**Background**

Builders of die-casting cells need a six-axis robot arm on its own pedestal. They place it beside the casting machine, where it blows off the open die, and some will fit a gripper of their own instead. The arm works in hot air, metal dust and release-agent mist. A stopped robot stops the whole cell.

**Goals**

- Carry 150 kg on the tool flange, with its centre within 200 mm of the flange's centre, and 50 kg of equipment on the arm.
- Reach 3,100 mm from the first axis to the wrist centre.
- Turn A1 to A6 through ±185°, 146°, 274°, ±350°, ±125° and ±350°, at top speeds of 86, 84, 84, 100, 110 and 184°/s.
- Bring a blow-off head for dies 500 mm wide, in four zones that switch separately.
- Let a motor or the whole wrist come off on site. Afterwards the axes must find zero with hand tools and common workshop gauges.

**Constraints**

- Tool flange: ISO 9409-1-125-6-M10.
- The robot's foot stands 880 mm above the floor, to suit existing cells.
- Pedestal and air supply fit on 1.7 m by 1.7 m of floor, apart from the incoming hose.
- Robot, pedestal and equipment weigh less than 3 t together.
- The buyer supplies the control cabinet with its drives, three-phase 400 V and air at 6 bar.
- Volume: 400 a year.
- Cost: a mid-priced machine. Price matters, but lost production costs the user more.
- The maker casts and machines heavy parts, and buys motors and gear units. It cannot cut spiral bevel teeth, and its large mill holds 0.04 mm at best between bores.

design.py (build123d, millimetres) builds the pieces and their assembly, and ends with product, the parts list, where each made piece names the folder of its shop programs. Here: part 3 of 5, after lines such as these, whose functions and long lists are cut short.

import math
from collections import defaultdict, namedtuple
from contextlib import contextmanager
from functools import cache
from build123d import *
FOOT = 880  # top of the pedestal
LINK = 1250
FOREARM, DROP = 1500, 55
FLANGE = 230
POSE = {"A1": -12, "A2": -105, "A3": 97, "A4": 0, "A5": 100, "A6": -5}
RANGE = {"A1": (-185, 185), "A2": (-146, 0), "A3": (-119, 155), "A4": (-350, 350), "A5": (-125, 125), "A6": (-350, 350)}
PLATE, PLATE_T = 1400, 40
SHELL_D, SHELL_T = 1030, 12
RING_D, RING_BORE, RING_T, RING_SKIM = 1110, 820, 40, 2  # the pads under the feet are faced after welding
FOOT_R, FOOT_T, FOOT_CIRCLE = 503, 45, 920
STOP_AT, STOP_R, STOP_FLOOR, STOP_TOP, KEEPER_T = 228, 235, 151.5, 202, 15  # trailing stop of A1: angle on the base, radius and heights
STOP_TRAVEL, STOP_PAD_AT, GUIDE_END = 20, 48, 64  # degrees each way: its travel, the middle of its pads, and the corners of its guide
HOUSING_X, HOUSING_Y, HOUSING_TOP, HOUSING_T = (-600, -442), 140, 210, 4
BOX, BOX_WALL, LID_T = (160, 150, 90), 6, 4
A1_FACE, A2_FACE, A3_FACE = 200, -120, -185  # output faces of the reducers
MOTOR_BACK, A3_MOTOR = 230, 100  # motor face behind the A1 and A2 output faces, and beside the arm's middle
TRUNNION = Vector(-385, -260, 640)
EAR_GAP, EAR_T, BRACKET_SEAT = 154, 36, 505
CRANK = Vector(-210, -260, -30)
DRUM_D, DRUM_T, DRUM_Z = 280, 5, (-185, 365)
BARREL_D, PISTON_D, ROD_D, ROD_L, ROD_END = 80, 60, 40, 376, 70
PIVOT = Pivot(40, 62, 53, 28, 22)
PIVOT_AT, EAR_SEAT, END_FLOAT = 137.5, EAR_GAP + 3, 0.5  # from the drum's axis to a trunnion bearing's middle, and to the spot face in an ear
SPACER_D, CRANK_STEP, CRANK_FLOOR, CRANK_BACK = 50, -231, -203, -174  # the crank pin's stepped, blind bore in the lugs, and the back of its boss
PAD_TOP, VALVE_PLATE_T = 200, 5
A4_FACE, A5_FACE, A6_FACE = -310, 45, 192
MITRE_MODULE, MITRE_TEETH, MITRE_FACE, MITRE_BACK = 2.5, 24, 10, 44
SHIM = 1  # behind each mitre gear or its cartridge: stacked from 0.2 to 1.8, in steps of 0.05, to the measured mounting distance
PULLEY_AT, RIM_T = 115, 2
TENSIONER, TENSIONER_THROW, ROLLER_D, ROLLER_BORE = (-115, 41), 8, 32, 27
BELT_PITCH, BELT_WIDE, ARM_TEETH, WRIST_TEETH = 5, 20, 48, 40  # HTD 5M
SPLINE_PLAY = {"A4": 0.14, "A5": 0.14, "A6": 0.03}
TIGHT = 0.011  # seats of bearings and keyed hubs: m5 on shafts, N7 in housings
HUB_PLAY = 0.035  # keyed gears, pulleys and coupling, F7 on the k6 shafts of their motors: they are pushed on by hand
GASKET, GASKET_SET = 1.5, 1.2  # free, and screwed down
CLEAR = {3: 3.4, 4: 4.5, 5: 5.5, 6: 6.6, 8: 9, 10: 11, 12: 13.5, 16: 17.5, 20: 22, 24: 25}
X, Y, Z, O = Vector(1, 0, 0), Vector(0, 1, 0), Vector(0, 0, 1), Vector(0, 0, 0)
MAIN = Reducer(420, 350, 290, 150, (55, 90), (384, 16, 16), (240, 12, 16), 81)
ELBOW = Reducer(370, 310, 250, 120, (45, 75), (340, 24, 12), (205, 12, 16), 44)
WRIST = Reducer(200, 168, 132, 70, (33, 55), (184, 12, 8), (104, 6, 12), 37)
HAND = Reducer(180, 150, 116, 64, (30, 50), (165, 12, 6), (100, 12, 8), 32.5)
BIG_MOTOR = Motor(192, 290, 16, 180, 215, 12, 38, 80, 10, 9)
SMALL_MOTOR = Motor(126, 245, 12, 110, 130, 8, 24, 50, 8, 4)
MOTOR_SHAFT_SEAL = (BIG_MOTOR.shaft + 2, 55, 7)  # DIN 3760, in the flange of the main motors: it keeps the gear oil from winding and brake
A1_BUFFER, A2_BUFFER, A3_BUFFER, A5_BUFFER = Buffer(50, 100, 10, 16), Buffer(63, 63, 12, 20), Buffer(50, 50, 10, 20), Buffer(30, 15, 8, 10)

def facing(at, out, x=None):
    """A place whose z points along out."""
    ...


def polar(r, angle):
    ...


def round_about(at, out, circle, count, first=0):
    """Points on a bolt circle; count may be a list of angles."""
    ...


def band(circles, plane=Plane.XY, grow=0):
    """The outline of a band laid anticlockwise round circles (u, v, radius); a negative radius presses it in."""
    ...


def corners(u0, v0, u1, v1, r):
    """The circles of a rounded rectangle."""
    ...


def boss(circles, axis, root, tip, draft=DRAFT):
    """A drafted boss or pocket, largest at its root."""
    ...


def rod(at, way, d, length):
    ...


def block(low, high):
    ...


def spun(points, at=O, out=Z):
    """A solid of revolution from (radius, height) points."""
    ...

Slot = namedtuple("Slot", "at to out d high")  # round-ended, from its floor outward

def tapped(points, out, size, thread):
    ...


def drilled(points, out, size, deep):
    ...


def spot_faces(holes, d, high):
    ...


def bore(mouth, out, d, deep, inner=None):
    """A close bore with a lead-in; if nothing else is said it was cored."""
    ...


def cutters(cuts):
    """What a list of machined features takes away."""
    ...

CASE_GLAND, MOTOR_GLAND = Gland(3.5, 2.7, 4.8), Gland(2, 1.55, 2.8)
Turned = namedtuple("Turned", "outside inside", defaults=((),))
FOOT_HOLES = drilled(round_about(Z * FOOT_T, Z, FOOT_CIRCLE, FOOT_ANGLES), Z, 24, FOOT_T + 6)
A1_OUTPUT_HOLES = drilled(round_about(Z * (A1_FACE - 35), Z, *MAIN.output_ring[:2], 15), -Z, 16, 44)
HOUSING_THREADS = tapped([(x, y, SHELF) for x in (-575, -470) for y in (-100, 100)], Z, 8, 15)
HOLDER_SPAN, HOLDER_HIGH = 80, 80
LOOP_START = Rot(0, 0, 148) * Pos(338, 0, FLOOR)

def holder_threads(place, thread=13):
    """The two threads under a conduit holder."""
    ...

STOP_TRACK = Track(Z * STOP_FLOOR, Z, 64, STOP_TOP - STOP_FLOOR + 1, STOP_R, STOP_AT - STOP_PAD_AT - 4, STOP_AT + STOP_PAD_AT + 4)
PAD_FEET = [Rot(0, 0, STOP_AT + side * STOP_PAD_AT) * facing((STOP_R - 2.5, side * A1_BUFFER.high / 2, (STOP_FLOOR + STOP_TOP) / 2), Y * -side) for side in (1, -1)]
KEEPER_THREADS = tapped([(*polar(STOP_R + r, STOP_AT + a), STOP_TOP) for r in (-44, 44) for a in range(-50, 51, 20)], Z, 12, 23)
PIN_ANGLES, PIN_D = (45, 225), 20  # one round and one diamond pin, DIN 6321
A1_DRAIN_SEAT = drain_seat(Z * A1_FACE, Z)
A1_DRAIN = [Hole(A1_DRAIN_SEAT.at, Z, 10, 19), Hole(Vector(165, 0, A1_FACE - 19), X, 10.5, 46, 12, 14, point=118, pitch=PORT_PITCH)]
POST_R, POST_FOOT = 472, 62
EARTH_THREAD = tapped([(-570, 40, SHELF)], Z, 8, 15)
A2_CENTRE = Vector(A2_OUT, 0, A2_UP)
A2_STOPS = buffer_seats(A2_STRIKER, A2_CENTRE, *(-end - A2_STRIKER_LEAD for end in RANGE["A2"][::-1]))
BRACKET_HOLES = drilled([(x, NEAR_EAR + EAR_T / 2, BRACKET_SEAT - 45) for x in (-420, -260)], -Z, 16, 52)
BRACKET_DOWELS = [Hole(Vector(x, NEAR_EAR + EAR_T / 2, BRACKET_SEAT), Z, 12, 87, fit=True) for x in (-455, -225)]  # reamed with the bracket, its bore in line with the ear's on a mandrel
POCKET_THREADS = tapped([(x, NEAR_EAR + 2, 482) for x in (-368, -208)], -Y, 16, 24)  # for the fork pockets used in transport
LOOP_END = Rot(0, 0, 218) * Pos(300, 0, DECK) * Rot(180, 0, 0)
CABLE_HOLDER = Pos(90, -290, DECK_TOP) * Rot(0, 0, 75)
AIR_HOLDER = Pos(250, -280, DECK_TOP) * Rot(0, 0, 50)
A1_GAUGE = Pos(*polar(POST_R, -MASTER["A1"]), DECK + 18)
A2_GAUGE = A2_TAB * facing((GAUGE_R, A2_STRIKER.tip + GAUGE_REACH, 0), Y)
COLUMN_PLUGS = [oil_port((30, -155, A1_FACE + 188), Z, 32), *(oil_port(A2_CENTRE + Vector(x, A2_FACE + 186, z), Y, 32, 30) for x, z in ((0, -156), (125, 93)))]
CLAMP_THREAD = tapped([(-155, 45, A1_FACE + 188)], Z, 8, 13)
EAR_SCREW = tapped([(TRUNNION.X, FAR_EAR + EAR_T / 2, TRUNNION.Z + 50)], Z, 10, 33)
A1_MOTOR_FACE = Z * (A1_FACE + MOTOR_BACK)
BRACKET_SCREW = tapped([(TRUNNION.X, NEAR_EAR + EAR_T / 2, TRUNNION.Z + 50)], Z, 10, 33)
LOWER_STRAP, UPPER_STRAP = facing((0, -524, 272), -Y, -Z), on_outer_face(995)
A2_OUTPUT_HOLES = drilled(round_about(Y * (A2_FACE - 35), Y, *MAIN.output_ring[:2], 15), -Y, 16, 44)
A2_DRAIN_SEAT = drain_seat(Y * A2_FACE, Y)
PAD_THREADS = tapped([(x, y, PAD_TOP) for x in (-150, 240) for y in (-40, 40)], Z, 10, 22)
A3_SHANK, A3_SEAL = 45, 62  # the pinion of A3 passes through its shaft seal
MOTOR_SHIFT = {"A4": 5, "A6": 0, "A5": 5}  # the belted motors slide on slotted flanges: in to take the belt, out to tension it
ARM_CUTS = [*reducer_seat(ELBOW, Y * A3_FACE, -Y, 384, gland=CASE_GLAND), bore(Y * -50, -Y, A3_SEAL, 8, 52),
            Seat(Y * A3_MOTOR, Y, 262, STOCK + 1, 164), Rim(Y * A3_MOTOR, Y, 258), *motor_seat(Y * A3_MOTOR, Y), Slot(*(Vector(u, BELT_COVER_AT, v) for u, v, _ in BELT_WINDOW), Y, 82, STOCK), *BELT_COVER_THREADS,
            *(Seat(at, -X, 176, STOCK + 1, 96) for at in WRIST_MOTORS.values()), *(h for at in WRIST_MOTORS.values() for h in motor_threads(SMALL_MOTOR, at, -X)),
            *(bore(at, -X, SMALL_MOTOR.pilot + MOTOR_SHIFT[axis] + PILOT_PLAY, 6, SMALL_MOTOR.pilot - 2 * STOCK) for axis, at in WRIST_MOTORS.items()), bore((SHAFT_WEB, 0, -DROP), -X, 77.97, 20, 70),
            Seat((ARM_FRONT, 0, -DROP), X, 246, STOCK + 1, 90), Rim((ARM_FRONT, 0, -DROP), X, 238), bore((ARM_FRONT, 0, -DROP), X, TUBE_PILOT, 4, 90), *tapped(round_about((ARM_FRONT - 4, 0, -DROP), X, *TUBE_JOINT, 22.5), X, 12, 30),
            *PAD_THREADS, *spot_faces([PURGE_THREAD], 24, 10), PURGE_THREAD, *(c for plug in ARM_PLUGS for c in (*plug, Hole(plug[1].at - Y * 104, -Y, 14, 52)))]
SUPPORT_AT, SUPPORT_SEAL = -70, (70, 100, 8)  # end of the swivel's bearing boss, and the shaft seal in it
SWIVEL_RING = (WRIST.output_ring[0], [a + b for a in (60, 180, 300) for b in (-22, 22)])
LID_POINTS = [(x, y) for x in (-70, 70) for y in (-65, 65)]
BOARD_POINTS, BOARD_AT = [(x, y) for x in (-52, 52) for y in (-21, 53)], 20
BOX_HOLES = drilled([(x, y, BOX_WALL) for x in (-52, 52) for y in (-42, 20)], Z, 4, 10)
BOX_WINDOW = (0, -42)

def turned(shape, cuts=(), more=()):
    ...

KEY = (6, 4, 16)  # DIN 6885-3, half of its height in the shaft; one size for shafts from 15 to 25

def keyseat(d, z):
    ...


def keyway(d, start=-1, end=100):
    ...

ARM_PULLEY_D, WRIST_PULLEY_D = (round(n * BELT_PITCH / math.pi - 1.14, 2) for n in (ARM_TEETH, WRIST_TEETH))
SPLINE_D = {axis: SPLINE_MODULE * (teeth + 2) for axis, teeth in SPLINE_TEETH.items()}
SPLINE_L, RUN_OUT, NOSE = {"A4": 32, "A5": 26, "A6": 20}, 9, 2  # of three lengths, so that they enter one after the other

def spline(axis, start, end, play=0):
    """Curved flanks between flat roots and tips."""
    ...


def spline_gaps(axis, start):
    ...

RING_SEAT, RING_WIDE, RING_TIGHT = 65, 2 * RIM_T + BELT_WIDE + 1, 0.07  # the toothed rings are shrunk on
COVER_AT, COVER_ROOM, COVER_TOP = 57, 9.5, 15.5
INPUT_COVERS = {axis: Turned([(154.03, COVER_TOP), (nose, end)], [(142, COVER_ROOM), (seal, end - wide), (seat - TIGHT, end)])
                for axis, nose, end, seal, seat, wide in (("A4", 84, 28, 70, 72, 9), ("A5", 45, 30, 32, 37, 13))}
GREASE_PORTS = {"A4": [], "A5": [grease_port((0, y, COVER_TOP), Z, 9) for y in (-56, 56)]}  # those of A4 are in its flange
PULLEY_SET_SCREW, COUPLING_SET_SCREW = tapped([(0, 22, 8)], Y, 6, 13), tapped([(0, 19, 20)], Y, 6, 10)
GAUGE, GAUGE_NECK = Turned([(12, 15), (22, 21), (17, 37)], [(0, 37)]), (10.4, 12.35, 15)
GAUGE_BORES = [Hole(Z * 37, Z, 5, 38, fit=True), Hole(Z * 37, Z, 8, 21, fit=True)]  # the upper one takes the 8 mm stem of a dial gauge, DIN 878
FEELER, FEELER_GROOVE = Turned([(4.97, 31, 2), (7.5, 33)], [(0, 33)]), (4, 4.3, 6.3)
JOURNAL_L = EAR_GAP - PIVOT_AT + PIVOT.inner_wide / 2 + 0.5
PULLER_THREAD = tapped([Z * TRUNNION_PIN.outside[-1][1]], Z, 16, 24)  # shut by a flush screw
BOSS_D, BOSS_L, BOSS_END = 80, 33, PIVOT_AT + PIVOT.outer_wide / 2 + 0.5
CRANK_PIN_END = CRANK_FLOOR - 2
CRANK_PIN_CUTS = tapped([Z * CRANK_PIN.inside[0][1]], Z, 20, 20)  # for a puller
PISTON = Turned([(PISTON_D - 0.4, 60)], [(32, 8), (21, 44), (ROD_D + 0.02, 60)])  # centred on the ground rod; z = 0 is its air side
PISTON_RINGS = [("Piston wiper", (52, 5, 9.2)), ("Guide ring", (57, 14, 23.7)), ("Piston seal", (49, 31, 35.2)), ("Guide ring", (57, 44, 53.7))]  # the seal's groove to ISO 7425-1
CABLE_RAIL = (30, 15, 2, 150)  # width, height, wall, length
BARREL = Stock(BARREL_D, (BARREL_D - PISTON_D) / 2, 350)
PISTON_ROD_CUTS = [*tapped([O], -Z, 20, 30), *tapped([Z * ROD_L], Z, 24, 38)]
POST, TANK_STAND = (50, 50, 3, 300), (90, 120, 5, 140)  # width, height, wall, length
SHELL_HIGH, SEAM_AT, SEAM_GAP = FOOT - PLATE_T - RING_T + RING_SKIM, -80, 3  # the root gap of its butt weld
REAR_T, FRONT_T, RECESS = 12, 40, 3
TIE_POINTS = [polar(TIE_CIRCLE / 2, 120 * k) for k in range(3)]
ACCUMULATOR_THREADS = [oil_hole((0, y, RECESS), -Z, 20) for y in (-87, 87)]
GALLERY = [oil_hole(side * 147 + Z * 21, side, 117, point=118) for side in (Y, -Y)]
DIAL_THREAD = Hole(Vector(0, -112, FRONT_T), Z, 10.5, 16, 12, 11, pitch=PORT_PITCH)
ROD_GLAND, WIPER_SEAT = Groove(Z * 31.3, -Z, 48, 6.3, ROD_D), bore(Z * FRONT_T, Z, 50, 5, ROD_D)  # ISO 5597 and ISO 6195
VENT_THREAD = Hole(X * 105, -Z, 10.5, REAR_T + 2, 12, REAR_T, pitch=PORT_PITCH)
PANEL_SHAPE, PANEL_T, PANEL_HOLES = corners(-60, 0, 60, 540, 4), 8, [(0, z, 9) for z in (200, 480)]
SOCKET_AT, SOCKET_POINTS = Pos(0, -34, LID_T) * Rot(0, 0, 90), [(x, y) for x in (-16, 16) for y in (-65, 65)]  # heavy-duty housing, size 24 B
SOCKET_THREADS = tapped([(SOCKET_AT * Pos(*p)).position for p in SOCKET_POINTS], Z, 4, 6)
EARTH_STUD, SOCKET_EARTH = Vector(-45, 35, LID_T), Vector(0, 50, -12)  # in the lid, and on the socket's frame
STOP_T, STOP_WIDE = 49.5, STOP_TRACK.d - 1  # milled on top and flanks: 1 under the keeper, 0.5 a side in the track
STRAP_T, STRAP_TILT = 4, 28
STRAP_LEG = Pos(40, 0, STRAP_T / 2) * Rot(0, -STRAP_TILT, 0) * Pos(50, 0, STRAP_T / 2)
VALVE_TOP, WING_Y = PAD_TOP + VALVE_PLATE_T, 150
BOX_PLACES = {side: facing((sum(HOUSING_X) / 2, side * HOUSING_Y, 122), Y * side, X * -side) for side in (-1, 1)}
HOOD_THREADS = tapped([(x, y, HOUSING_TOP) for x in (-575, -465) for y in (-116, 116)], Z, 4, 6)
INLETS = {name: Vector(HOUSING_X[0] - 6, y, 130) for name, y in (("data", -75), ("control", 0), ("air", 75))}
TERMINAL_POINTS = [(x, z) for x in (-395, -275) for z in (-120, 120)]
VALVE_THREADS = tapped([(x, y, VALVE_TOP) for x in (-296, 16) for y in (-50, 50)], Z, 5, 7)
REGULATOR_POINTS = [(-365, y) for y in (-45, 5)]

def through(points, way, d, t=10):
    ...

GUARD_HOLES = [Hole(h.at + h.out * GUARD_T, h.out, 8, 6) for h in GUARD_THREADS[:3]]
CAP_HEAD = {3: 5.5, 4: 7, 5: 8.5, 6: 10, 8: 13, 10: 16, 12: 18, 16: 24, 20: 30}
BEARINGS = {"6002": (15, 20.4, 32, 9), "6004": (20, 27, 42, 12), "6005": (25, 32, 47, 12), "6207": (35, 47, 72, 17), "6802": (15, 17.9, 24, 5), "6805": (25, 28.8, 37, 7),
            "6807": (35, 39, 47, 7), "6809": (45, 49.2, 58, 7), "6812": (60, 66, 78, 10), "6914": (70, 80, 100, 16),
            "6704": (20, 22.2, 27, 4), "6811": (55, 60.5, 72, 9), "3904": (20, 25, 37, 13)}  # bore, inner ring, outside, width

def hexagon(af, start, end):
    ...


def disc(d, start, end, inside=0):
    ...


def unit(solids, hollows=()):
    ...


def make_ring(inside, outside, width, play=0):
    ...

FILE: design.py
@cache
def make_inner_ring(name):
    d, shoulder, _, width = BEARINGS[name]
    return unit([disc(shoulder, 0, width, d)], [disc(shoulder + 1, 0.3 * width, 0.7 * width, shoulder - 1.4)])


@cache
def make_outer_ring(name):
    _, shoulder, d, width = BEARINGS[name]
    return unit([disc(d, 0, width, (2 * d + shoulder) / 3 - 1), disc(d, 0.3, width - 0.3, shoulder + 0.08), disc(d, 0.3 * width + 0.04, 0.7 * width - 0.04, shoulder - 1.32)])


O_RINGS = {"Drain seal": (16, MOTOR_GLAND.cord), "Main case seal": (MAIN.body, CASE_GLAND.cord), "Elbow case seal": (ELBOW.body, CASE_GLAND.cord),
           "Motor seal": (BIG_MOTOR.pilot, MOTOR_GLAND.cord), "Cartridge seal": (66, 2), "Steady O-ring": (28, 2)}
SHAFT_SEALS = {"Shaft seal": (A3_SHANK, A3_SEAL, 8), "A4 input seal": (55, 70, 8), "A5 input seal": (22, 32, 7), "Cross shaft seal": (25, 37, 7), "Hollow shaft seal": (25, 35, 7),
               "A6 shaft seal": (15, 22, 5), "Swivel seal": SUPPORT_SEAL}  # shaft, seat, width
GEAR_SHIMS = {"Gear shim": (25, 35), "A6 gear shim": (15, 21)}  # DIN 988


def lip_seal(d, seat, wide):
    """Its open side, which faces the oil or grease, is at z = 0."""
    r, high = d / 2, (seat - d) / 2
    return unit([spun([(r - 0.25, 0.25 * wide), (r + 0.6, 0.5), (r + 0.4 * high, 0.5), (r + 0.4 * high, 0.7 * wide), (r + 0.7 * high, 0.7 * wide), (r + 0.7 * high, 0),
                       (seat / 2 + 0.1, 0), (seat / 2 + 0.1, wide), (r + 0.6, wide)])])


@cache
def make_shaft_seal(name):
    return lip_seal(*SHAFT_SEALS[name])


@cache
def make_o_ring(name):
    inside, cord = O_RINGS[name]
    with BuildPart() as part:
        Torus((inside + cord) / 2, cord / 2)
    return part.part


@cache
def make_key():
    return unit([boss([(0, 0, KEY[0] / 2), (KEY[2] - KEY[0], 0, KEY[0] / 2)], "z", 0, KEY[1], 0)])


@cache
def make_plug():
    return unit([disc(16, -12, 0), disc(21, 0, 3)], [hexagon(8, -4.5, 3)])


@cache
def make_buffer(size):
    return unit([spun([(0, 0), (size.d / 2, 0), (size.d / 2, size.high, 3), (0, size.high)]), disc(size.stud, -size.stud_l, 0)])


@cache
def make_locating_pin(diamond):
    head = spun([(0, 0), (PIN_D / 2 - 0.01, 0), (PIN_D / 2 - 0.01, 22), (PIN_D / 2 - 1.6, 28), (0, 28)])
    return unit([disc(12.02, -18, 0), head], [Rot(0, 0, a) * block((6, -15, 0), (15, 15, 28)) for a in (30, 150, 210, 330) if diamond])


@cache
def make_rod_seal():
    return unit([spun([(ROD_D / 2 - 0.3, 0), (21, 0), (22, 2.5), (23, 0), (ROD_GLAND.d / 2 + 0.3, 0), (ROD_GLAND.d / 2, 5.8), (ROD_D / 2, 5.8)])])


@cache
def make_rod_wiper():
    return unit([spun([(22, 0), (WIPER_SEAT.d / 2 + 0.05, 0), (WIPER_SEAT.d / 2 + 0.05, 5), (22.5, 5), (20.8, 8), (ROD_D / 2 - 0.3, 8)])])


@cache
def make_piston_ring(name, squeeze):
    root, start, end = dict(PISTON_RINGS)[name]
    return make_ring(root - 2 * abs(squeeze), PISTON_D + 2 * squeeze, end - start - 0.2)


@cache
def make_vent():
    return unit([disc(12, -8, 0), hexagon(17, 0, 6)], [disc(6, -8, 4), rod((0, -9, 3), Y, 2, 18)])


@cache
def make_pressure_gauge():
    return unit([disc(12, -10, 0), hexagon(14, 0, 10), disc(40, 10, 34)], [disc(36, 32, 34), disc(3, -10, 8)])


GAUGE_SPRING = (0.6, 7, 10, 6)  # wire, outside, fitted length, coils; 15 long when free


@cache
def make_gauge_spring():
    wire, outside, length, coils = GAUGE_SPRING
    with BuildPart() as part:
        with BuildLine():
            path = Helix((length - wire) / coils, length - wire, (outside - wire) / 2, center=(0, 0, wire / 2))
        with BuildSketch(Plane(path @ 0, z_dir=path % 0)):
            Circle(wire / 2)
        sweep(is_frenet=True)
    return part.part


@cache
def make_gauge_clip():
    return unit([disc(9.3, 0, 0.7, FEELER_GROOVE[0])], [block((0, -1.67, 0), (5, 1.67, 1))])


@cache
def make_gauge_cap():
    return unit([spun([(0, 2), (10, 2, 1.5), (10, -12), (8.3, -12), (8.3, 0), (0, 0)])])


GROMMETS = {"Signal grommet": 17, "Power grommet": 35}


@cache
def make_grommet(name):
    return unit([disc(45.5, -3, 0), disc(44.6, 0, BOX_WALL), disc(49, BOX_WALL, BOX_WALL + 3)], [disc(GROMMETS[name], -3, BOX_WALL + 3)])


def belt_gaps(d, teeth, start, end):
    """Round grooves, HTD 5M."""
    r, deep = 1.65, 2.16
    return [Rot(0, 0, 360 * k / teeth) * boss([(d / 2 - deep + r, 0, r), (d / 2 + 1, 0, r + 0.25)], "z", start, end, 0) for k in range(teeth)]


@cache
def make_motor_pulley():
    return unit([disc(44, 0, 17), disc(ARM_PULLEY_D, 17, 67)], [disc(SMALL_MOTOR.shaft + HUB_PLAY, 0, 67), keyway(SMALL_MOTOR.shaft), *cutters(PULLEY_SET_SCREW), *belt_gaps(ARM_PULLEY_D, ARM_TEETH, 17, 67)])


@cache
def make_toothed_ring():
    rims = [disc(84, z, z + RIM_T) for z in (0, RING_WIDE - RIM_T)]
    return unit([disc(ARM_PULLEY_D, 0, RING_WIDE), *rims], [disc(RING_SEAT, 0, RING_WIDE), *belt_gaps(ARM_PULLEY_D, ARM_TEETH, RIM_T, RING_WIDE - RIM_T)])

@cache
def make_wrist_pulley():
    return unit([disc(26, 0, 1), disc(70, 1, 1 + RIM_T), disc(WRIST_PULLEY_D, 1, 26)], [disc(20, 0, 26), keyway(20), *belt_gaps(WRIST_PULLEY_D, WRIST_TEETH, 1 + RIM_T, 26)])


@cache
def make_a5_input_ring():
    return unit([disc(70, 3, 4.5), disc(WRIST_PULLEY_D, 3, 26)], [disc(47, 0, 26), *belt_gaps(WRIST_PULLEY_D, WRIST_TEETH, 4.5, 26)])


@cache
def make_belt(d, centres):
    pulleys = [(0, 0, d / 2), (centres, 0, d / 2)]
    with BuildPart() as part:
        extrude(band(pulleys, grow=1.7), BELT_WIDE)
        extrude(band(pulleys), BELT_WIDE, mode=Mode.SUBTRACT)
    return part.part


@cache
def make_tensioner_eccentric():
    return unit([hexagon(19, 0, 18), rod((0, TENSIONER_THROW, 18), Z, ROLLER_BORE + 1, 2), rod((0, TENSIONER_THROW, 20), Z, ROLLER_BORE, 20)], [disc(CLEAR[6], 0, 40), disc(10.4, 36, 40)])


@cache
def make_tensioner_roller():
    return make_ring(ROLLER_BORE, ROLLER_D, BELT_WIDE, 0.02)


# Cycloidal reducers

def case_holes(size, z, out):
    circle, count, screw = size.case_ring
    return drilled(round_about(Z * z, Z, circle, count, 15 * (count == 12)), out, screw, size.flange[1] - size.flange[0] + 1)


def output_threads(size):
    circle, count, screw = size.output_ring
    return tapped(round_about(O, Z, circle, count, 15 * (count == 12)), -Z, screw, min(28, round(0.24 * size.length)))


def race_d(size):
    return (size.body + size.carrier) / 2 + 4


def pillars(size, grow, start, end):
    """Three posts of the carrier, which pass through the discs."""
    r = size.output_ring[0] / 2 if size is WRIST else 0.36 * size.carrier
    return [boss([(*polar(r, a + b), 0.08 * size.carrier + grow) for b in (-30, 30)], "z", start, end, 0) for a in (60, 180, 300)]


def crank_points(size):
    return [Vector(*polar(0.29 * size.carrier, 120 * k)) for k in range(3)]


THROUGH_HOLES = drilled(round_about(Z * 45, Z, *SWIVEL_RING), Z, 12, 46)
CASE_THREADS = tapped(round_about(Z * WRIST.flange[1], Z, WRIST.case_ring[0], 6), Z, 6, 14)


@cache
def make_reducer_case(size):
    L = size.length
    extra = CASE_THREADS + spot_faces(case_holes(size, size.flange[1] - 9, Z), 14, 9) if size is WRIST else []
    return unit([disc(size.body - 0.04, 5, L), disc(size.outside, *size.flange)],
                [disc(race_d(size), 0, 0.36 * L), disc(size.carrier + 8, 0, L), disc(race_d(size), 0.66 * L, L), *cutters(case_holes(size, size.flange[0], -Z) + extra)])


@cache
def make_reducer_carrier(size):
    L, d = size.length, size.carrier - 0.04
    return unit([disc(d, 0, 0.36 * L), disc(d + 5, 0.19 * L, 0.22 * L - 0.03), disc(d, 0.66 * L, 0.83 * L), disc(d + 5, 0.8 * L + 0.03, 0.83 * L), *pillars(size, 0, 0.3 * L, 0.7 * L)],
                [disc(size.pinion + 0.1, -1 if size is WRIST else 0.1 * L, L), *(rod(p + Z * 0.3 * L, Z, 0.1 * size.carrier, L) for p in crank_points(size)),
                 *([rod(X * size.output_ring[0] / 2, Z, 10, 0.4 * L)] if size is MAIN else []),
                 *cutters(output_threads(size) + (THROUGH_HOLES + spot_faces(THROUGH_HOLES, 19, 20) if size is WRIST else []))])


@cache
def make_reducer_bearing(size):
    return make_ring(size.carrier + 0.02, race_d(size), 0.14 * size.length)


@cache
def make_reducer_seal(size):
    return make_ring(size.carrier - 1, race_d(size), 0.18 * size.length - 6)


@cache
def make_reducer_disc(size):
    t = 0.13 * size.length
    return unit([disc(size.carrier + 5, 0, t, size.pinion + 7)], [*pillars(size, 2, 0, t), *(rod(p, Z, 0.14 * size.carrier, t) for p in crank_points(size))])


@cache
def make_reducer_crank(size):
    L, d = size.length, size.carrier
    return unit([disc(0.1 * d, 0.3 * L, 0.93 * L), disc(2 * crank_points(size)[0].X - size.pinion - 0.4, 0.84 * L, 0.93 * L), rod((1, 0, 0.375 * L), Z, 0.14 * d, 0.13 * L), rod((-1, 0, 0.515 * L), Z, 0.14 * d, 0.13 * L)])


def pinion(size):
    return disc(size.pinion, 0.7 * size.length, size.length)


DRAW_THREAD = tapped([Z * -BIG_MOTOR.shaft_l], -Z, 12, 28)  # in the motor's shaft, DIN 332 DS M12
DRAW_GRIP, SEAL_WASHER_T = 43.5, 1.5


@cache
def make_motor_input(size, motor_face):
    end = motor_face - 6
    floor = motor_face - BIG_MOTOR.shaft_l
    return unit([pinion(size), disc(A3_SHANK, size.length, end), disc(52, max(size.length, floor - 4), end)],
                [*cutters([bore(Z * end, Z, BIG_MOTOR.shaft + HUB_PLAY, end - floor)]), keyway(BIG_MOTOR.shaft, floor, end), disc(CLEAR[12], 0, floor), disc(22, 0, floor - DRAW_GRIP)])


@cache
def make_a4_input():
    shape = Turned([(WRIST.pinion, 17.5), (55 + TIGHT, 40), (SPLINE_D["A4"], 72, NOSE)], [(28, 55), (35, 65), (37 - TIGHT, 72)])
    return Pos(0, 0, 49) * turned(shape, more=[spline_gaps("A4", 40)])


A5_INPUT_THREAD = tapped([Z * 95.5], Z, 6, 13)


@cache
def make_a5_input():
    return unit([disc(WRIST.pinion, 49, 65), disc(22, 65, 74), disc(20 + TIGHT, 74, 86.8), spline("A6", 86.8, 95.5, SPLINE_PLAY["A6"]) & disc(SPLINE_D["A6"], 86.8, 95.5)], cutters(A5_INPUT_THREAD))


A6_INPUT_CUTS = [keyseat(25, A6_FACE - MITRE_BACK + 11)]


@cache
def make_a6_input():
    back = A6_FACE - MITRE_BACK
    return unit([pinion(HAND), disc(42, HAND.length, A6_FACE - 77), disc(35 + TIGHT, 70, back - SHIM), disc(25 + TIGHT, back - SHIM, back + 22)], cutters(A6_INPUT_CUTS))


# Servo motors

def motor_sockets(size):
    """Mouth and direction of the power socket and the resolver socket."""
    r = size.side / 2 + 22
    if size is BIG_MOTOR:
        return [(Vector(r, 36, size.length - 95), Y), (Vector(r, 36, size.length - 52), Y)]
    return [(Vector(r, y, size.length - 65), -Z) for y in (-18, 18)]


def motor_holes(size):
    return drilled(round_about(Z * size.flange, Z, size.circle, 4, 45), Z, size.screw, size.flange + 1)


def flange_slots(size):
    return [Slot(*(Vector(h.at.X, h.at.Y + side * MOTOR_SHIFT["A4"] / 2) for side in (-1, 1)), Z, h.d, size.flange) for h in motor_holes(size)]


@cache
def make_motor_housing(size):
    h, L, notch = size.side / 2, size.length, size.circle / math.sqrt(8) - CAP_HEAD[size.screw] / 2 - 3
    with BuildPart() as part:
        extrude(band(corners(-h, -h, h, h, 0.14 * size.side)), L - 30)
        with PolarLocations(0, 4):
            add(boss(corners(notch, notch, 2 * h, 2 * h, 9), "z", size.flange, L, 0), mode=Mode.SUBTRACT)
        for z in (0.14 * L, 0.62 * L):
            add(block((-h - 1, -h - 1, z), (h + 1, h + 1, z + 2)) - block((1 - h, 1 - h, z), (h - 1, h - 1, z + 2)), mode=Mode.SUBTRACT)
        add([boss([(*polar(h - 14, 22.5 + 45 * k), 12) for k in range(8)], "z", L - 30, L, 0.2), disc(size.pilot - 0.03, -3.5, 0)])
        for mouth, out in motor_sockets(size):
            add([rod(mouth - out * 22 - X * 24, X, 24, 24), rod(mouth, -out, 26, 35)])
            add(rod(mouth, -out, 22, 12) - rod(mouth, -out, 16, 12), mode=Mode.SUBTRACT)
        if size is BIG_MOTOR:
            add(disc(MOTOR_SHAFT_SEAL[1], -4, MOTOR_SHAFT_SEAL[2]), mode=Mode.SUBTRACT)
        add([disc(size.shaft + 3, -4, 10), disc(2 * size.shaft, size.bearing_at, 0.8 * L), disc(0.76 * size.side, 0.12 * L, 0.76 * L), disc(2 * size.shaft, 0.7 * L, 0.84 * L), disc(0.45 * size.side, 0.84 * L, L - 8),
             *cutters(motor_holes(size) if size is BIG_MOTOR else flange_slots(size))], mode=Mode.SUBTRACT)
    return part.part


@cache
def make_motor_stator(size):
    return unit([disc(0.76 * size.side, 0.13 * size.length, 0.61 * size.length, 0.52 * size.side + 1.6)])


@cache
def make_motor_rotor(size):
    L, r = size.length, size.shaft / 2
    return unit([disc(size.shaft + TIGHT, -size.shaft_l, 0), disc(size.shaft + 2, 0, 0.95 * L), disc(size.shaft + 8, size.bearing_at + 0.03 + 0.06 * L, 0.77 * L - 0.03), disc(0.52 * size.side, 0.15 * L, 0.59 * L),
                 block((r - 4, -size.key / 2, 5 - size.shaft_l), (r + 3, size.key / 2, -8))], cutters(DRAW_THREAD) if size is BIG_MOTOR else ())


@cache
def make_motor_bearing(size):
    return make_ring(size.shaft + 2.06, 2 * size.shaft, 0.06 * size.length)


@cache
def make_motor_shaft_seal():
    return lip_seal(*MOTOR_SHAFT_SEAL)


@cache
def make_motor_brake(size):
    return unit([disc(0.76 * size.side, 0.64 * size.length, 0.76 * size.length, size.shaft + 8.6)])


@cache
def make_motor_resolver(size):
    return unit([disc(0.45 * size.side, 0.86 * size.length, 0.94 * size.length, size.shaft + 2.6)])


# Counterbalance, air and electrical units

TIE_ROD_L = 640
CONDUIT_D, LOOP_D = 53, 43  # outside of an NW40 conduit, and of the sleeved loop in the base
TWIN_PITCH = 70
TWIN_SIDE = tapped([(x, 0, 0) for x in (-35, 35)], -Z, 8, 10)
TWIN_END = tapped([(-82, 0, 46 + z) for z in (-35, 35)], -X, 8, 14)
TWIN_BORES = [Vector(x, 0, 48) for x in (-TWIN_PITCH / 2, TWIN_PITCH / 2)]


@cache
def make_tie_rod():
    return unit([disc(16, -TIE_ROD_L, 0)])


@cache
def make_rod_end():
    half = PIVOT.outer_wide / 2 + 1
    return unit([rod(Y * -half, Y, 84, 2 * half), disc(44, -ROD_END, -34), disc(24, -ROD_END - 35, -ROD_END)], [Rot(90, 0, 0) * Solid.make_sphere(PIVOT.sphere / 2 + 0.02)])


@cache
def make_pivot_ball():
    return unit([Solid.make_sphere(PIVOT.sphere / 2) & disc(PIVOT.outside, -PIVOT.inner_wide / 2, PIVOT.inner_wide / 2, PIVOT.d)])


@cache
def make_pivot_race():
    return unit([disc(PIVOT.outside, -PIVOT.outer_wide / 2, PIVOT.outer_wide / 2)], [Solid.make_sphere(PIVOT.sphere / 2 + 0.02)])


@cache
def make_accumulator():
    return unit([disc(16, -12, 0), hexagon(32, 0, 14), spun([(0, 14), (43, 14, 30), (43, 214, 30), (0, 214)]), hexagon(24, 210, 228)], [disc(6, -12, 30), spun([(0, 22), (36, 22, 24), (36, 206, 24), (0, 206)])])


@cache
def make_holder(inside):
    body = boss([(-49, 1, 1), (49, 1, 1), (45, HOLDER_HIGH - 5, 5), (-45, HOLDER_HIGH - 5, 5)], "y", -15, 15, 0)
    return unit([body], [rod((0, -16, HOLDER_HIGH / 2), Y, inside, 32), *(rod((x, 0, z), Z, d, 90) for x in (-HOLDER_SPAN / 2, HOLDER_SPAN / 2) for d, z in ((9, 0), (14, 68)))])


@cache
def make_twin_holder():
    return unit([boss(corners(-82, 0, 78, 92, 5), "y", -15, 15, 0)], [*(rod(p - Y * 16, Y, CONDUIT_D, 32) for p in TWIN_BORES), *cutters(TWIN_SIDE + TWIN_END)])


GUIDE_UP = 90
CLAMPS = {"Cable clamp": (24, 26), "Hose clamp": (33, 34)}  # bore, and its height


@cache
def make_clamp(name):
    d, up = CLAMPS[name]
    return unit([disc(8, -12, 0), hexagon(13, 0, up), rod((-8, 0, up), X, d + 9, 16)], [rod((-9, 0, up), X, d, 18)])


@cache
def make_hose_guide():
    ring = spun([(CONDUIT_D / 2, -18, 4), (52, -18, 12), (52, 18, 12), (CONDUIT_D / 2, 18, 4)], Z * GUIDE_UP, X)
    return unit([disc(16, -22, 0), hexagon(24, 0, 10), disc(18, 10, GUIDE_UP - 45), ring])


@cache
def make_inlet(inside):
    return unit([hexagon(27, 0, 6), disc(23, 6, 24), disc(20, -14, 0)], [disc(inside, 12, 24)])


@cache
def make_panel_socket():
    """It goes in from behind the panel, with its cable on."""
    return unit([disc(20, -14, -9), hexagon(30, -9, -3), disc(25, -3, 8), disc(23, 8, 24)], [disc(20, 12, 24)])


BAR_Y, BAR_WAYS, BAR_PITCH = BOARD_POINTS[1][1], 9, 9
BAR_HOLES = drilled([(x, y, BOARD_AT + 2) for x, y in BOARD_POINTS if y == BAR_Y], Z, 3, 2)


def bar_way(k):
    return Vector((BAR_WAYS // 2 - k) * BAR_PITCH, BAR_Y - 4, BOARD_AT + 5)


@cache
def make_earth_bar():
    ways = [bar_way(k) for k in range(BAR_WAYS)]
    return unit([*(block((-x, BAR_Y - 4, BOARD_AT), (x, BAR_Y + 4, BOARD_AT + high)) for x, high in ((57, 2), (44, 10))), *(rod(p + (0, 4, 5), Z, 6, 4) for p in ways)],
                [*(rod(p, Y, 5, 8) for p in ways), *cutters(BAR_HOLES)])


@cache
def make_motor_socket():
    return unit([boss(corners(-22, -70, 22, 70, 4), "z", 0, 5, 0), boss(corners(-21.5, -59, 21.5, 59, 4), "z", 5, 29, 0), boss(corners(-17, -55, 17, 55, 3), "z", -8, 0, 0), rod(SOCKET_EARTH, Z, 9, 4)],
                [block((-17, -55, 14), (17, 55, 30)), *through(SOCKET_POINTS, Z, 4.5), rod(SOCKET_EARTH, Z, 5, 10)])


TERMINAL_THREADS = tapped([(x, WING_Y + VALVE_PLATE_T, z) for x, z in TERMINAL_POINTS], -Y, 8, 14)
TERMINAL_GLAND, VALVE_SOCKET = Vector(-180, 195, 120), Vector(-90, 68, VALVE_TOP + 120)
REGULATOR_THREADS = tapped([(*p, VALVE_TOP) for p in REGULATOR_POINTS], -Z, 8, 14)


@cache
def make_terminal_box():
    back = WING_Y + VALVE_PLATE_T
    return unit([boss(corners(-505, -195, -205, 185, 5), "y", back, back + 72, 0), boss(corners(-508, -198, -202, 188, 7), "y", back + 72, back + 84, 0),
                 *(rod(TERMINAL_GLAND + Z * z, -X, 20, 26) for z in (0, 40))], [block((-502, back + 20, -192), (-208, back + 81, 182)), *cutters(TERMINAL_THREADS)])


@cache
def make_valve_terminal():
    valves = [block((x, -64, VALVE_TOP + 50), (x + 24, 64, VALVE_TOP + 100)) for x in range(-262, -30, 28)]
    ports = [rod((x + 12, -70, VALVE_TOP + z), -Y, 14, 10) for x in range(-262, -30, 28) for z in (14, 36)]
    return unit([block((-306, -62, VALVE_TOP), (26, 62, VALVE_TOP + 6)), block((-285, -70, VALVE_TOP), (5, 70, VALVE_TOP + 50)), *valves, *ports, rod(VALVE_SOCKET, -Y, 16, 12), block((-280, -58, VALVE_TOP + 100), (0, 58, VALVE_TOP + 138))],
                [*through([h.at for h in VALVE_THREADS], Z, CLEAR[5]), rod(VALVE_SOCKET, -Y, 12, 9) - rod(VALVE_SOCKET, -Y, 8, 9), *(rod(h.at, Z, 22, 18) for h in PAD_THREADS)])


@cache
def make_regulator():
    at = Vector(-365, -20, VALVE_TOP)
    return unit([block(at + (-32, -36, 0), at + (32, 36, 70)), spun([(0, 70), (30, 70), (22, 100), (22, 150, 6), (0, 150)], at), rod(at + (0, -36, 42), -Y, 48, 20)], cutters(REGULATOR_THREADS))


@cache
def make_purge_regulator():
    return unit([disc(12, -10, 0), hexagon(17, 0, 12), boss(corners(-13, -13, 13, 13, 3), "z", 12, 40, 0), disc(14, 40, 50)], [disc(4, -10, 12)])


NOZZLES_X = (-36, 0, 36)
MODULE_THREADS = tapped([(0, y, 0) for y in (-18, 18)], -Z, 10, 23)


@cache
def make_blow_module():
    nozzles = [spun([(0, 0), (9, 0), (9, 8), (4, 16), (0, 16)], Vector(x, 0, 62)) for x in NOZZLES_X]
    return unit([boss(corners(-62, -70, 62, 62, 6), "y", -38, 38, 0), *nozzles], [block((-40.5, -40, -80), (40.5, 40, 0)), *cutters(MODULE_THREADS)])


TANK_X, TANK_Y, TANK_Z, TANK_FEET = (-730, -45), -620, 285, (-545, -240)
SERVICE_THREADS = tapped([(x, y, 8) for x, y, _ in PANEL_HOLES], -Z, 8, 14)


@cache
def make_air_receiver():
    a, b = TANK_X
    shell = spun([(0, a - 20), (13, a - 20), (13, a), (40, a, 60), (95, a + 22, 30), (95, b - 22, 30), (40, b, 60), (13, b), (13, b + 20), (0, b + 20)], O, X)
    feet = [block((x - 20, -50, PLATE_T + TANK_STAND[1] - TANK_Z), (x + 20, 50, -70)) for x in TANK_FEET]
    return unit([shell, *feet, *(rod(X * x, X, 194, 6) for x in (a + 56, b - 62))], [spun([(0, a + 6), (38, a + 6), (92, a + 26, 28), (92, b - 26, 28), (38, b - 6), (0, b - 6)], O, X)])


@cache
def make_service_unit():
    bodies = [block((-45, y - 45, 8), (45, y + 45, 98)) for y in (200, 340, 480)]
    bowls = [spun([(0, 0), (34, 0), (34, length, 14), (0, length)], Vector(0, y, 53), way) for y, length, way in ((200, 110, Z), (340, 100, Z), (480, 100, Y), (200, 110, -Y))]
    return unit([*bodies, *bowls, rod((0, 200, 53), Y, 56, 280), rod((0, 480, 98), Z, 60, 22)], cutters(SERVICE_THREADS))



WORLD = Pos(0, 0, 0)
COLUMN = Pos(0, 0, FOOT)
BASE = COLUMN * Rot(0, 0, -POSE["A1"])
LINK_ARM = COLUMN * Pos(A2_CENTRE) * Rot(0, POSE["A2"] + 90, 0)
ARM = LINK_ARM * Pos(0, 0, LINK) * Rot(0, POSE["A3"] - 90, 0)
SHAFTS = ARM * facing(Z * -DROP, X)
FORK = ARM * Pos(FOREARM, 0, -DROP) * Rot(POSE["A4"], 0, 0)
SWIVEL = FORK * Rot(0, POSE["A5"], 0)
TOOL = SWIVEL * facing(X * FLANGE, X, -Z) * Rot(0, 0, POSE["A6"])


def point(frame, *at):
    return [round(v, 3) for v in (frame * Pos(*at)).position]


def way(frame, direction):
    return [round(v, 6) for v in (frame * Pos(direction)).position - frame.position]


PIN_REACH = Vector(point(LINK_ARM, CRANK)) - Vector(point(COLUMN, TRUNNION))
BALANCER = facing(point(COLUMN, TRUNNION), PIN_REACH.normalized(), PIN_REACH.normalized().cross(Y))


# Assembly, step by step: each copy gets its place, its body and its way in.
# Screws are grade 10.9; they, the set screws and the rod end go in with thread lock, all but the earth screw.
# Bearing rings and mitre gears get retaining compound besides their light press
# The mitre gears are warmed to 120 C and the fork to 80 C, and slide on: their press must not pass through the balls of the thin bearings
# A1 to A3 run in oil. The wrist's gear rooms are filled with fluid gear grease, NLGI 000: each shaft leaves them through a lip seal, and the fixed joints get liquid gasket

places, bodies, joins, joints, couples, steps = defaultdict(list), defaultdict(list), [], [], [], [[]]


def copy(piece, body, place):
    places[piece].append(place)
    bodies[body].append(f"{piece}-{len(places[piece])}")
    return bodies[body][-1]


def put(copies, frame, direction, travel, **more):
    steps[-1].append({"put": copies, "from": way(frame, direction), "travel": travel, **more})
    return copies


def fit(piece, body, place, direction=Z, travel=100, to=None, by="press"):
    """One copy, which comes in along its own direction, and what it is joined to."""
    name, = put([copy(piece, body, place)], place, direction, travel)
    if to:
        joins.append([name, to, by])
    return name


def laid(piece, body, place, how="wound"):
    steps[-1].append({"put": [copy(piece, body, place)], "in_place": how})
    return steps[-1][-1]["put"][0]


@contextmanager
def group(name, frame, direction, travel):
    steps.append([])
    yield
    built = steps.pop()
    steps[-1].append({"group": name, "steps": built})
    put(["@" + name], frame, direction, travel)


def screws(piece, body, frame, holes, over=0):
    """A screw in each hole; over is the thickness of what lies on the hole."""
    travel = int(piece.rpartition("x")[2]) + 5 if "x" in piece else 25
    return put([copy(piece, body, frame * facing(h.at + h.out * over, h.out)) for h in holes], frame, holes[0].out, travel)


def bearing(name, place, shaft, housing, direction=Z, travel=60, by=("press", "press")):
    """shaft and housing are (body, copy); by says how the inner and the outer ring are held."""
    rings = [copy(f"Bearing {name} {ring} ring", body, place) for ring, (body, _) in (("inner", shaft), ("outer", housing))]
    joins.extend([ring, seat, how] for ring, (_, seat), how in zip(rings, (shaft, housing), by))
    put(rings, place, direction, travel)


def keys(body, shaft, place, cuts):
    for seat in (c for c in cuts if isinstance(c, Slot) and c.d == KEY[0]):
        fit("Key", body, place * facing(seat.at, X, Z), Z, 10, shaft)


def hinge(name, on, moves, frame, at=O, axis=Z):
    joints.append({"name": name, "type": "hinge", "on": on, "moves": moves, "at": point(frame, at), "axis": way(frame, axis)})
    if name in RANGE:
        joints[-1]["range"] = [limit - POSE[name] for limit in RANGE[name]]


def reducer(kind, size, axis, case, carrier, gear, ratio, direction=-Z):
    """case, carrier and gear are (body, place); the gear also names its piece and its hinge."""
    L = size.length
    parts = [copy(f"{kind} reducer case", *case), copy(f"{kind} reducer carrier", *carrier), copy(gear[2], *gear[:2]), copy(f"{kind} reducer seal", case[0], case[1] * Pos(0, 0, 6))]
    parts += [copy(f"{kind} reducer bearing", case[0], case[1] * Pos(0, 0, f * L)) for f in (0.22, 0.66)]
    parts += [copy(f"{kind} reducer disc", carrier[0], carrier[1] * Pos(x, 0, f * L)) for x, f in ((1, 0.375), (-1, 0.515))]
    parts += [copy(f"{kind} reducer crank", carrier[0], carrier[1] * Pos(p)) for p in crank_points(size)]
    put([p for p in parts if p != parts[2] or size in (WRIST, HAND)], case[1], direction, 320)  # the input gears of A1 to A3 come with their motors
    couples.append({"follows": gear[0], "drive": axis, "ratio": ratio, "between": [parts[2], parts[1]], "unit": True})


def motor(kind, size, body, rotor, place, direction=Z):
    parts = [copy(f"{kind} motor {part}", rotor if part == "rotor" else body, place) for part in ("housing", "stator", "rotor", "brake", "resolver")]
    parts += [copy(f"{kind} motor bearing", body, place * Pos(0, 0, z)) for z in (size.bearing_at, 0.77 * size.length)]
    if size is BIG_MOTOR:
        parts.append(copy("Main motor shaft seal", body, place))
    motors[rotor[:2]] = (parts, size, place)
    return put(parts, place, direction, 400)


def holder(body, place, piece="Conduit holder"):
    fit(piece, body, place)
    screws("Screw M8x80", body, place, holder_threads(WORLD), 68)


def gauge(axis, body, place):
    """The spring holds the feeler 2 mm clear of the next link; a dial gauge pushes it down."""
    nose = place * Pos(0, 0, -GAUGE.outside[0][1])
    with group(f"{axis} gauge", place, Z, 25):
        cartridge_ = fit("Gauge cartridge", body, nose)
        fit("Gauge spring", body, nose * Pos(GAUGE_BORES[1].at - Z * GAUGE_BORES[1].deep), Z, 25)
        pin = fit("Feeler pin", body, nose * Pos(0, 0, -5), Z, 45)
        fit("Gauge clip", body, nose * Pos(0, 0, FEELER_GROOVE[1] - 5), -X, 12, pin, "snap")
        fit("Gauge cap", body, nose * Pos(GAUGE_BORES[1].at), Z, 15, cartridge_)


def plug(body, frame, hole, piece="Oil plug", proud=0):
    fit(piece, body, frame * facing(hole.at + hole.out * proud, hole.out), Z, 40)


def o_ring(piece, body, face, gland):
    """face has its z toward the floor of the step."""
    laid(piece, body, face * Pos(0, 0, gland.deep / 2), "opened")  # endless, and laid in with grease


def input_cover(axis, body, gear, place, name):
    case, place = f"Wrist reducer case-{len(places['Wrist reducer case'])}", place * Pos(0, 0, COVER_AT)
    with group(f"{axis} input cover", place, Z, 80):
        cover = fit(f"{axis} input cover", body, place, to=case)
        fit(f"{axis} input seal", body, place * Pos(0, 0, COVER_ROOM), Z, 30, cover)
        bearing(name, place * Pos(0, 0, INPUT_COVERS[axis].inside[1][1]), (gear, f"{axis} input gear-1"), (body, cover))
        for hole in GREASE_PORTS[axis]:
            plug(body, place, hole, "Grease plug", 2)


motors, open_pulleys = {}, []
RATIO = {"A1": 235, "A2": 235, "A3": 231, "A4": 181, "A5": 181, "A6": 101}


def fit_pedestal():
    floor = fit("Floor plate", "base", WORLD)
    shell = fit("Pedestal shell", "base", Pos(0, 0, PLATE_T) * Rot(0, 0, SEAM_AT - 90), to=floor, by="weld")  # MAG fillet welds
    ring = fit("Pedestal ring", "base", BASE * Pos(0, 0, RING_SKIM - RING_T), to=shell, by="weld")
    fit("Cable rail", "base", Rot(0, 0, 187) * facing((SHELL_D / 2, -CABLE_RAIL[3] / 2, 776), Y, Z), Y, 30, shell, "weld")
    for piece, angle in zip(("Round pin", "Diamond pin"), PIN_ANGLES):
        fit(piece, "base", BASE * Rot(0, 0, angle) * Pos(FOOT_CIRCLE / 2, 0, RING_SKIM), Z, 30, ring)
    stands = [fit("Receiver stand", "base", facing((x, TANK_Y + TANK_STAND[3] / 2, PLATE_T + TANK_STAND[1] / 2), -Y), Y, 50, floor, "weld") for x in TANK_FEET]
    posts = [fit("Post", "base", Pos(-620, y, PLATE_T), Z, 50, floor, "weld") for y in (80, 430)]
    rail = fit("Post", "base", facing((-620, 105, 230), Y), -X, 80, posts[0], "weld")
    tank = fit("Air receiver", "base", Pos(0, TANK_Y, TANK_Z), -Y, 200, stands[0], "weld")
    joins.extend([[rail, posts[1], "weld"], [tank, stands[1], "weld"]])
    fit("Service panel", "base", PANEL, Y, 30, floor, "weld")
    fit("Service unit", "base", PANEL)
    screws("Screw M8x20", "base", PANEL, SERVICE_THREADS, PANEL_T)


PANEL = facing((-590, 10, PLATE_T), -Y)
A1_CASE = COLUMN * Pos(0, 0, A1_FACE)
A1_MOTOR = COLUMN * Pos(A1_MOTOR_FACE) * Rot(0, 0, 90)


def fit_base_and_column():
    with group("base and column", WORLD, Z, 300):
        frame = fit("Base frame", "base", BASE)
        shoe = fit("Trailing stop", "trailing stop", track := BASE * Pos(STOP_TRACK.at))
        fit("Stop pin", "trailing stop", track * Pos(*polar(STOP_R, STOP_AT), 1), to=shoe)
        for foot in PAD_FEET:
            steps[-1].append({"put": [copy("Stop pad", "base", BASE * foot)], "path": [way(BASE * foot, Z * (A1_BUFFER.stud_l + 1)), [0, 0, 70]]})
        fit("Stop keeper", "base", BASE * Pos(0, 0, STOP_TOP))
        screws("Screw M12x35", "base", BASE, KEEPER_THREADS, KEEPER_T)
        holder("base", BASE * LOOP_START, "Loop holder")
        fit("Post stud", "base", BASE * Pos(POST_R, 0, POST_FOOT + 17))
        fit("Zero post", "base", BASE * Pos(POST_R, 0, POST_FOOT))
        plug("base", BASE, A1_DRAIN[1], "Drain plug", -1)
        o_ring("Drain seal", "base", BASE * facing(A1_DRAIN_SEAT.at + Z * A1_DRAIN_SEAT.high, -Z), MOTOR_GLAND)
        with group("column", WORLD, Z, 300):
            column = fit("Rotating column", "column", COLUMN)
            for hole in BRACKET_DOWELS:  # pressed into the bare casting, with an anvil under the cradle
                fit("Dowel 12x30", "column", COLUMN * Pos(hole.at - Z * 18), Z, 30, column)
            o_ring("Main case seal", "column", A1_CASE * Pos(0, 0, MAIN.flange[1]), CASE_GLAND)
            reducer("Main", MAIN, "A1", ("column", A1_CASE), ("base", BASE * Pos(0, 0, A1_FACE)), ("A1 rotor", A1_CASE * Rot(0, 0, 90), "Main input gear"), -RATIO["A1"])
            screws("Screw M16x60", "column", A1_CASE, case_holes(MAIN, MAIN.flange[0], -Z))
            holder("column", COLUMN * LOOP_END, "Loop holder")
            for place in (CABLE_HOLDER, AIR_HOLDER):
                holder("column", COLUMN * place)
        screws("Screw M16x60", "base", BASE, A1_OUTPUT_HOLES)
    for piece, over in (("Foot washer", 0), ("Foot bolt", 4)):
        for h in FOOT_HOLES:
            name = copy(piece, "base", BASE * Pos(h.at + Z * over))
            steps[-1].append({"put": [name], "path": [[0, 0, 90], way(BASE, Vector(h.at.X, h.at.Y) * 0.5)]})
    hinge("A1", "base", "column", A1_CASE, Z * 75)
    hinge("A1 rotor", "column", "A1 rotor", A1_MOTOR)
    joints.append({"name": "trailing stop", "type": "hinge", "on": "base", "moves": "trailing stop", "at": point(BASE, 0, 0, STOP_FLOOR + STOP_T / 2), "axis": way(BASE, Z), "range": [-STOP_TRAVEL, STOP_TRAVEL]})
    main_motor("column", "A1 rotor", A1_MOTOR, "Main input gear-1")
    gauge("A1", "column", COLUMN * A1_GAUGE)
    gauge("A2", "column", COLUMN * A2_GAUGE)
    fit("Cable clamp", "column", COLUMN * facing(CLAMP_THREAD[0].at, Z, Y))
    for _, hole in COLUMN_PLUGS:
        plug("column", COLUMN, hole)


def main_motor(body, rotor, place, gear):
    o_ring("Motor seal", body, place * Rot(180, 0, 0), MOTOR_GLAND)
    with group(f"{rotor[:2]} motor", place, Z, 400):
        motor("Main", BIG_MOTOR, body, rotor, place)
        put([gear], place, -Z, 90)  # keyed; the draw screw clamps it on the shaft's end, with no load on the motor's bearings, and it goes in and out with the motor
        fit("Draw screw seal", rotor, place * facing(DRAW_THREAD[0].at - Z * DRAW_GRIP, -Z))
        fit("Screw M12x65", rotor, place * facing(DRAW_THREAD[0].at - Z * (DRAW_GRIP + SEAL_WASHER_T), -Z), Z, 160)
    screws("Screw M12x35", body, place, motor_holes(BIG_MOTOR))


POWER_BOX = BASE * BOX_PLACES[1]

def fit_connections():
    with group("connections", BASE, -X, 200):
        fit("Connection housing", "base", BASE)
        for grommet, place in zip(GROMMETS, BOX_PLACES.values()):
            box = fit("Connection box", "base", BASE * place)
            screws("Screw M4x10", "base", BASE * place, BOX_HOLES)  # with sealant under their heads
            fit(grommet, "base", BASE * place * Pos(*BOX_WINDOW), to=box)
    screws("Screw M8x16", "base", BASE, HOUSING_THREADS, HOUSING_T)
    screws("Earth screw", "base", BASE, EARTH_THREAD, HOUSING_T)  # on a bare spot
    fit("Earth bar", "base", POWER_BOX)
    screws("Screw M3x8", "base", POWER_BOX, BAR_HOLES)
    board = BASE * BOX_PLACES[-1] * Pos(0, 0, BOARD_AT)
    fit("Resolver board", "base", board)
    screws("Screw M3x8", "base", board, drilled([(*p, 1.6) for p in BOARD_POINTS], Z, 3, 2))
    for lid, place in zip(("Box lid", "Socket lid"), BOX_PLACES.values()):
        fit("Lid gasket", "base", BASE * place * Pos(0, 0, BOX[2]))
        place = BASE * place * Pos(0, 0, BOX[2] + GASKET_SET)
        if lid == "Box lid":
            fit(lid, "base", place)
        else:
            with group("socket lid", place, Z, 100):  # wired while it is held off the box
                sheet = fit(lid, "base", place)
                fit("Earth stud", "base", stud := place * facing(EARTH_STUD, -Z), -Z, 20, sheet)
                fit("Earth nut", "base", stud * Pos(0, 0, LID_T), Z, 20)  # on a bare spot
                fit("Motor socket", "base", place * SOCKET_AT)
                screws("Screw M4x10", "base", place, SOCKET_THREADS, 5)
        screws("Screw M5x12", "base", place, drilled([(*p, LID_T) for p in LID_POINTS], Z, 5, LID_T))
    with group("hood", BASE, -X, 200):
        fit("Connection hood", "base", BASE)
        fit("Air inlet", "base", BASE * facing(INLETS["air"], -X))
        fit("Lock nut", "base", BASE * facing(INLETS["air"] + X * 3, X), Z, 30)
        for piece, at in zip(("Data socket", "Control socket"), INLETS.values()):  # on their cables, while the hood is held 100 mm off
            fit(piece, "base", BASE * facing(at, -X), -Z, 35)
            fit("Socket nut", "base", BASE * facing(at, -X), Z, 30)
    screws("Screw M4x10", "base", BASE, HOOD_THREADS, 3)
    for half in (BASE, BASE * Rot(0, 0, 180)):
        fit("Cable guard", "base", half, Y, 500)
        for h in GUARD_HOLES:
            screws("Button screw", "base", half, [h])


A2_CASE = COLUMN * facing(A2_CENTRE + Y * A2_FACE, Y, Z)
LOWER_TWIN = LINK_ARM * LOWER_STRAP * facing((58, -46, -82), Y, -Z)
UPPER_TWIN = LINK_ARM * UPPER_STRAP * STRAP_LEG * facing(Z * -STRAP_T, -Z, Y)


def fit_link_arm():
    o_ring("Main case seal", "column", A2_CASE * Pos(0, 0, MAIN.flange[1]), CASE_GLAND)
    reducer("Main", MAIN, "A2", ("column", A2_CASE), ("link arm", LINK_ARM * facing(Y * A2_FACE, Y)), ("A2 rotor", A2_CASE * Rot(0, 0, 180), "Main input gear"), RATIO["A2"])
    screws("Screw M16x60", "column", A2_CASE, case_holes(MAIN, MAIN.flange[0], -Z))
    main_motor("column", "A2 rotor", A2_CASE * Pos(0, 0, MOTOR_BACK) * Rot(0, 0, 180), "Main input gear-2")
    for *_, foot in A2_STOPS:
        fit("A2 buffer", "column", COLUMN * foot, Z, 25)
    with group("link arm", WORLD, -Y, 400):
        fit("Link arm", "link arm", LINK_ARM)
        o_ring("Drain seal", "link arm", LINK_ARM * facing(A2_DRAIN_SEAT.at + Y * A2_DRAIN_SEAT.high, -Y), MOTOR_GLAND)
    screws("Screw M16x60", "link arm", LINK_ARM, A2_OUTPUT_HOLES)
    hinge("A2", "column", "link arm", A2_CASE, Z * 75)
    hinge("A2 rotor", "column", "A2 rotor", A2_CASE, Z * MOTOR_BACK)


def fit_counterbalance():
    """The accumulators get 125 bar of nitrogen; oil is then pumped in to 140 bar with the link arm upright. The stroke's 0.38 l raise that to 200 bar."""
    rear, front, reach = DRUM_Z[0] + RECESS - REAR_T, DRUM_Z[1] - RECESS, PIN_REACH.length
    head, rod_at = BALANCER * Pos(0, 0, front), BALANCER * Pos(0, 0, reach - ROD_END - ROD_L)
    fit("Crank spacer", "link arm", LINK_ARM * facing((CRANK.X, CRANK_STEP, CRANK.Z), -Y), Z, 130)
    fit("Trunnion spacer", "column", COLUMN * facing(TRUNNION + Y * EAR_SEAT, -Y), Z, 20)  # the pair is faced to fit, so that the drum lies in line with the crank
    with group("counterbalance", BALANCER, -Z, 800):
        drum = fit("Balancer drum", "balancer", BALANCER * Pos(0, 0, DRUM_Z[0]))
        sides = [BALANCER * facing(O, side) for side in (Y, -Y)]
        bosses = [fit("Trunnion boss", "balancer", place * Pos(0, 0, BOSS_END - BOSS_L), Z, 40, drum, "weld") for place in sides]
        fit("Lifting lug", "balancer", BALANCER * Rot(0, 0, -9) * facing((DRUM_D / 2, -4, 30), Y, Z), Y, 40, drum, "weld")
        for place, seat in zip(sides, bosses):
            rings = put([copy(f"Trunnion bearing {ring} ring", body, place * Pos(0, 0, PIVOT_AT)) for ring, body in (("outer", "balancer"), ("inner", "column"))], place, Z, 40)
            joins.append([rings[0], seat, "press"])
        with group("cylinder", BALANCER, Z, 400):
            plate_ = fit("Balancer front plate", "balancer", head)
            fit("Balancer barrel", "balancer", head * Pos(0, 0, RECESS + 4 - BARREL.length), -Z, 30, plate_, "weld")
            fit("Rod bush", "balancer", head * Pos(0, 0, RECESS + 4), -Z, 340, plate_)
            laid("Rod seal", "balancer", head * Pos(0, 0, ROD_GLAND.at.Z - 5.8), "opened")  # folded into its groove
            fit("Rod wiper", "balancer", head * Pos(WIPER_SEAT.at), Z, 20, plate_)
            plug("balancer", head, DIAL_THREAD, "Pressure gauge")
            with group("piston", BALANCER, -Z, 500):
                fit("Piston rod", "piston rod", rod_at)
                fit("Piston", "piston rod", piston_at := rod_at * Pos(0, 0, -PISTON.inside[1][1]), -Z)
                fit("Bonded seal", "piston rod", rod_at * Pos(0, 0, -37.5), -Z)
                screws("Screw M20x60", "piston rod", rod_at, PISTON_ROD_CUTS[:1], 37.5)
                for ring, (_, start, _) in PISTON_RINGS:
                    joins.append([laid(ring, "piston rod", piston_at * Pos(0, 0, start + 0.1), "opened"), "Piston-1", "press"])  # stretched or sprung into its groove
            put([copy("Rod end", "piston rod", BALANCER * Pos(0, 0, reach)), copy("Rod end ball", "link arm", LINK_ARM * facing(CRANK, Y))], BALANCER, Z, 100)
            for h in ACCUMULATOR_THREADS:
                fit("Accumulator", "balancer", head * facing(h.at, h.out), Z, 320)
            for piece, h in zip(("Filling valve", "Oil plug"), GALLERY):
                fit(piece, "balancer", head * facing(h.at, h.out))
        fit("Balancer rear plate", "balancer", back := BALANCER * Pos(0, 0, rear), -Z)  # both plates with liquid gasket: the drum breathes only through its vent
        plug("balancer", back, VENT_THREAD, "Drum vent")
        put([copy("Tie rod", "balancer", BALANCER * Pos(*p, rear - 22 + TIE_ROD_L)) for p in TIE_POINTS], BALANCER, -Z, 660)
        for z, out in ((rear, -Z), (front + FRONT_T, Z)):
            put([copy("Nut M16", "balancer", BALANCER * facing((*p, z), out)) for p in TIE_POINTS], BALANCER, out, 30)
    with group("trunnion bracket", COLUMN, Z, 300):
        fit("Trunnion bracket", "column", COLUMN)
        fit("Trunnion spacer", "column", COLUMN * facing(TRUNNION - Y * EAR_SEAT, Y), Z, 20)
    steps[-1].append({"put": [copy("Screw M16x70", "column", COLUMN * facing(h.at, h.out)) for h in BRACKET_HOLES], "path": [[0, 0, -90], [0, -150, 0]]})
    screws("Screw M16x20", "column", COLUMN, POCKET_THREADS)
    for side, ear, thread in ((-Y, "Trunnion bracket-1", BRACKET_SCREW), (Y, "Rotating column-1", EAR_SCREW)):
        fit("Trunnion pin", "column", place := COLUMN * facing(TRUNNION + side * (EAR_GAP - JOURNAL_L), side), Z, 80, ear)
        screws("Set screw", "column", COLUMN, thread, -10)
        plug("column", place, PULLER_THREAD[0], "Pin plug")
    fit("Crank pin", "link arm", place := LINK_ARM * facing((CRANK.X, CRANK_PIN_END, CRANK.Z), -Y), Z, 200)
    screws("Screw M16x160", "link arm", place, CRANK_PIN_CUTS)  # draws the pin's shoulder onto the rod end's ball, and that onto the spacer
    hinge("trunnion", "column", "balancer", COLUMN, TRUNNION, Y)
    crank = [Vector(point(Pos(A2_CENTRE) * Rot(0, a + 90, 0), CRANK)) for a in range(RANGE["A2"][0], RANGE["A2"][1] + 1)]
    stroke = [(p - TRUNNION).length - reach for p in crank]
    joints.append({"name": "piston", "type": "slide", "on": "balancer", "moves": "piston rod", "at": point(head, O), "axis": way(BALANCER, Z), "range": [math.floor(min(stroke)), math.ceil(max(stroke))]})


A3_CASE = ARM * facing(Y * A3_FACE, Y, Z)


def belt(piece, body, place, follows, drive, pulleys):
    couples.append({"follows": follows, "drive": drive, "between": pulleys, "belt": laid(piece, body, place)})  # endless, and slid on from the side
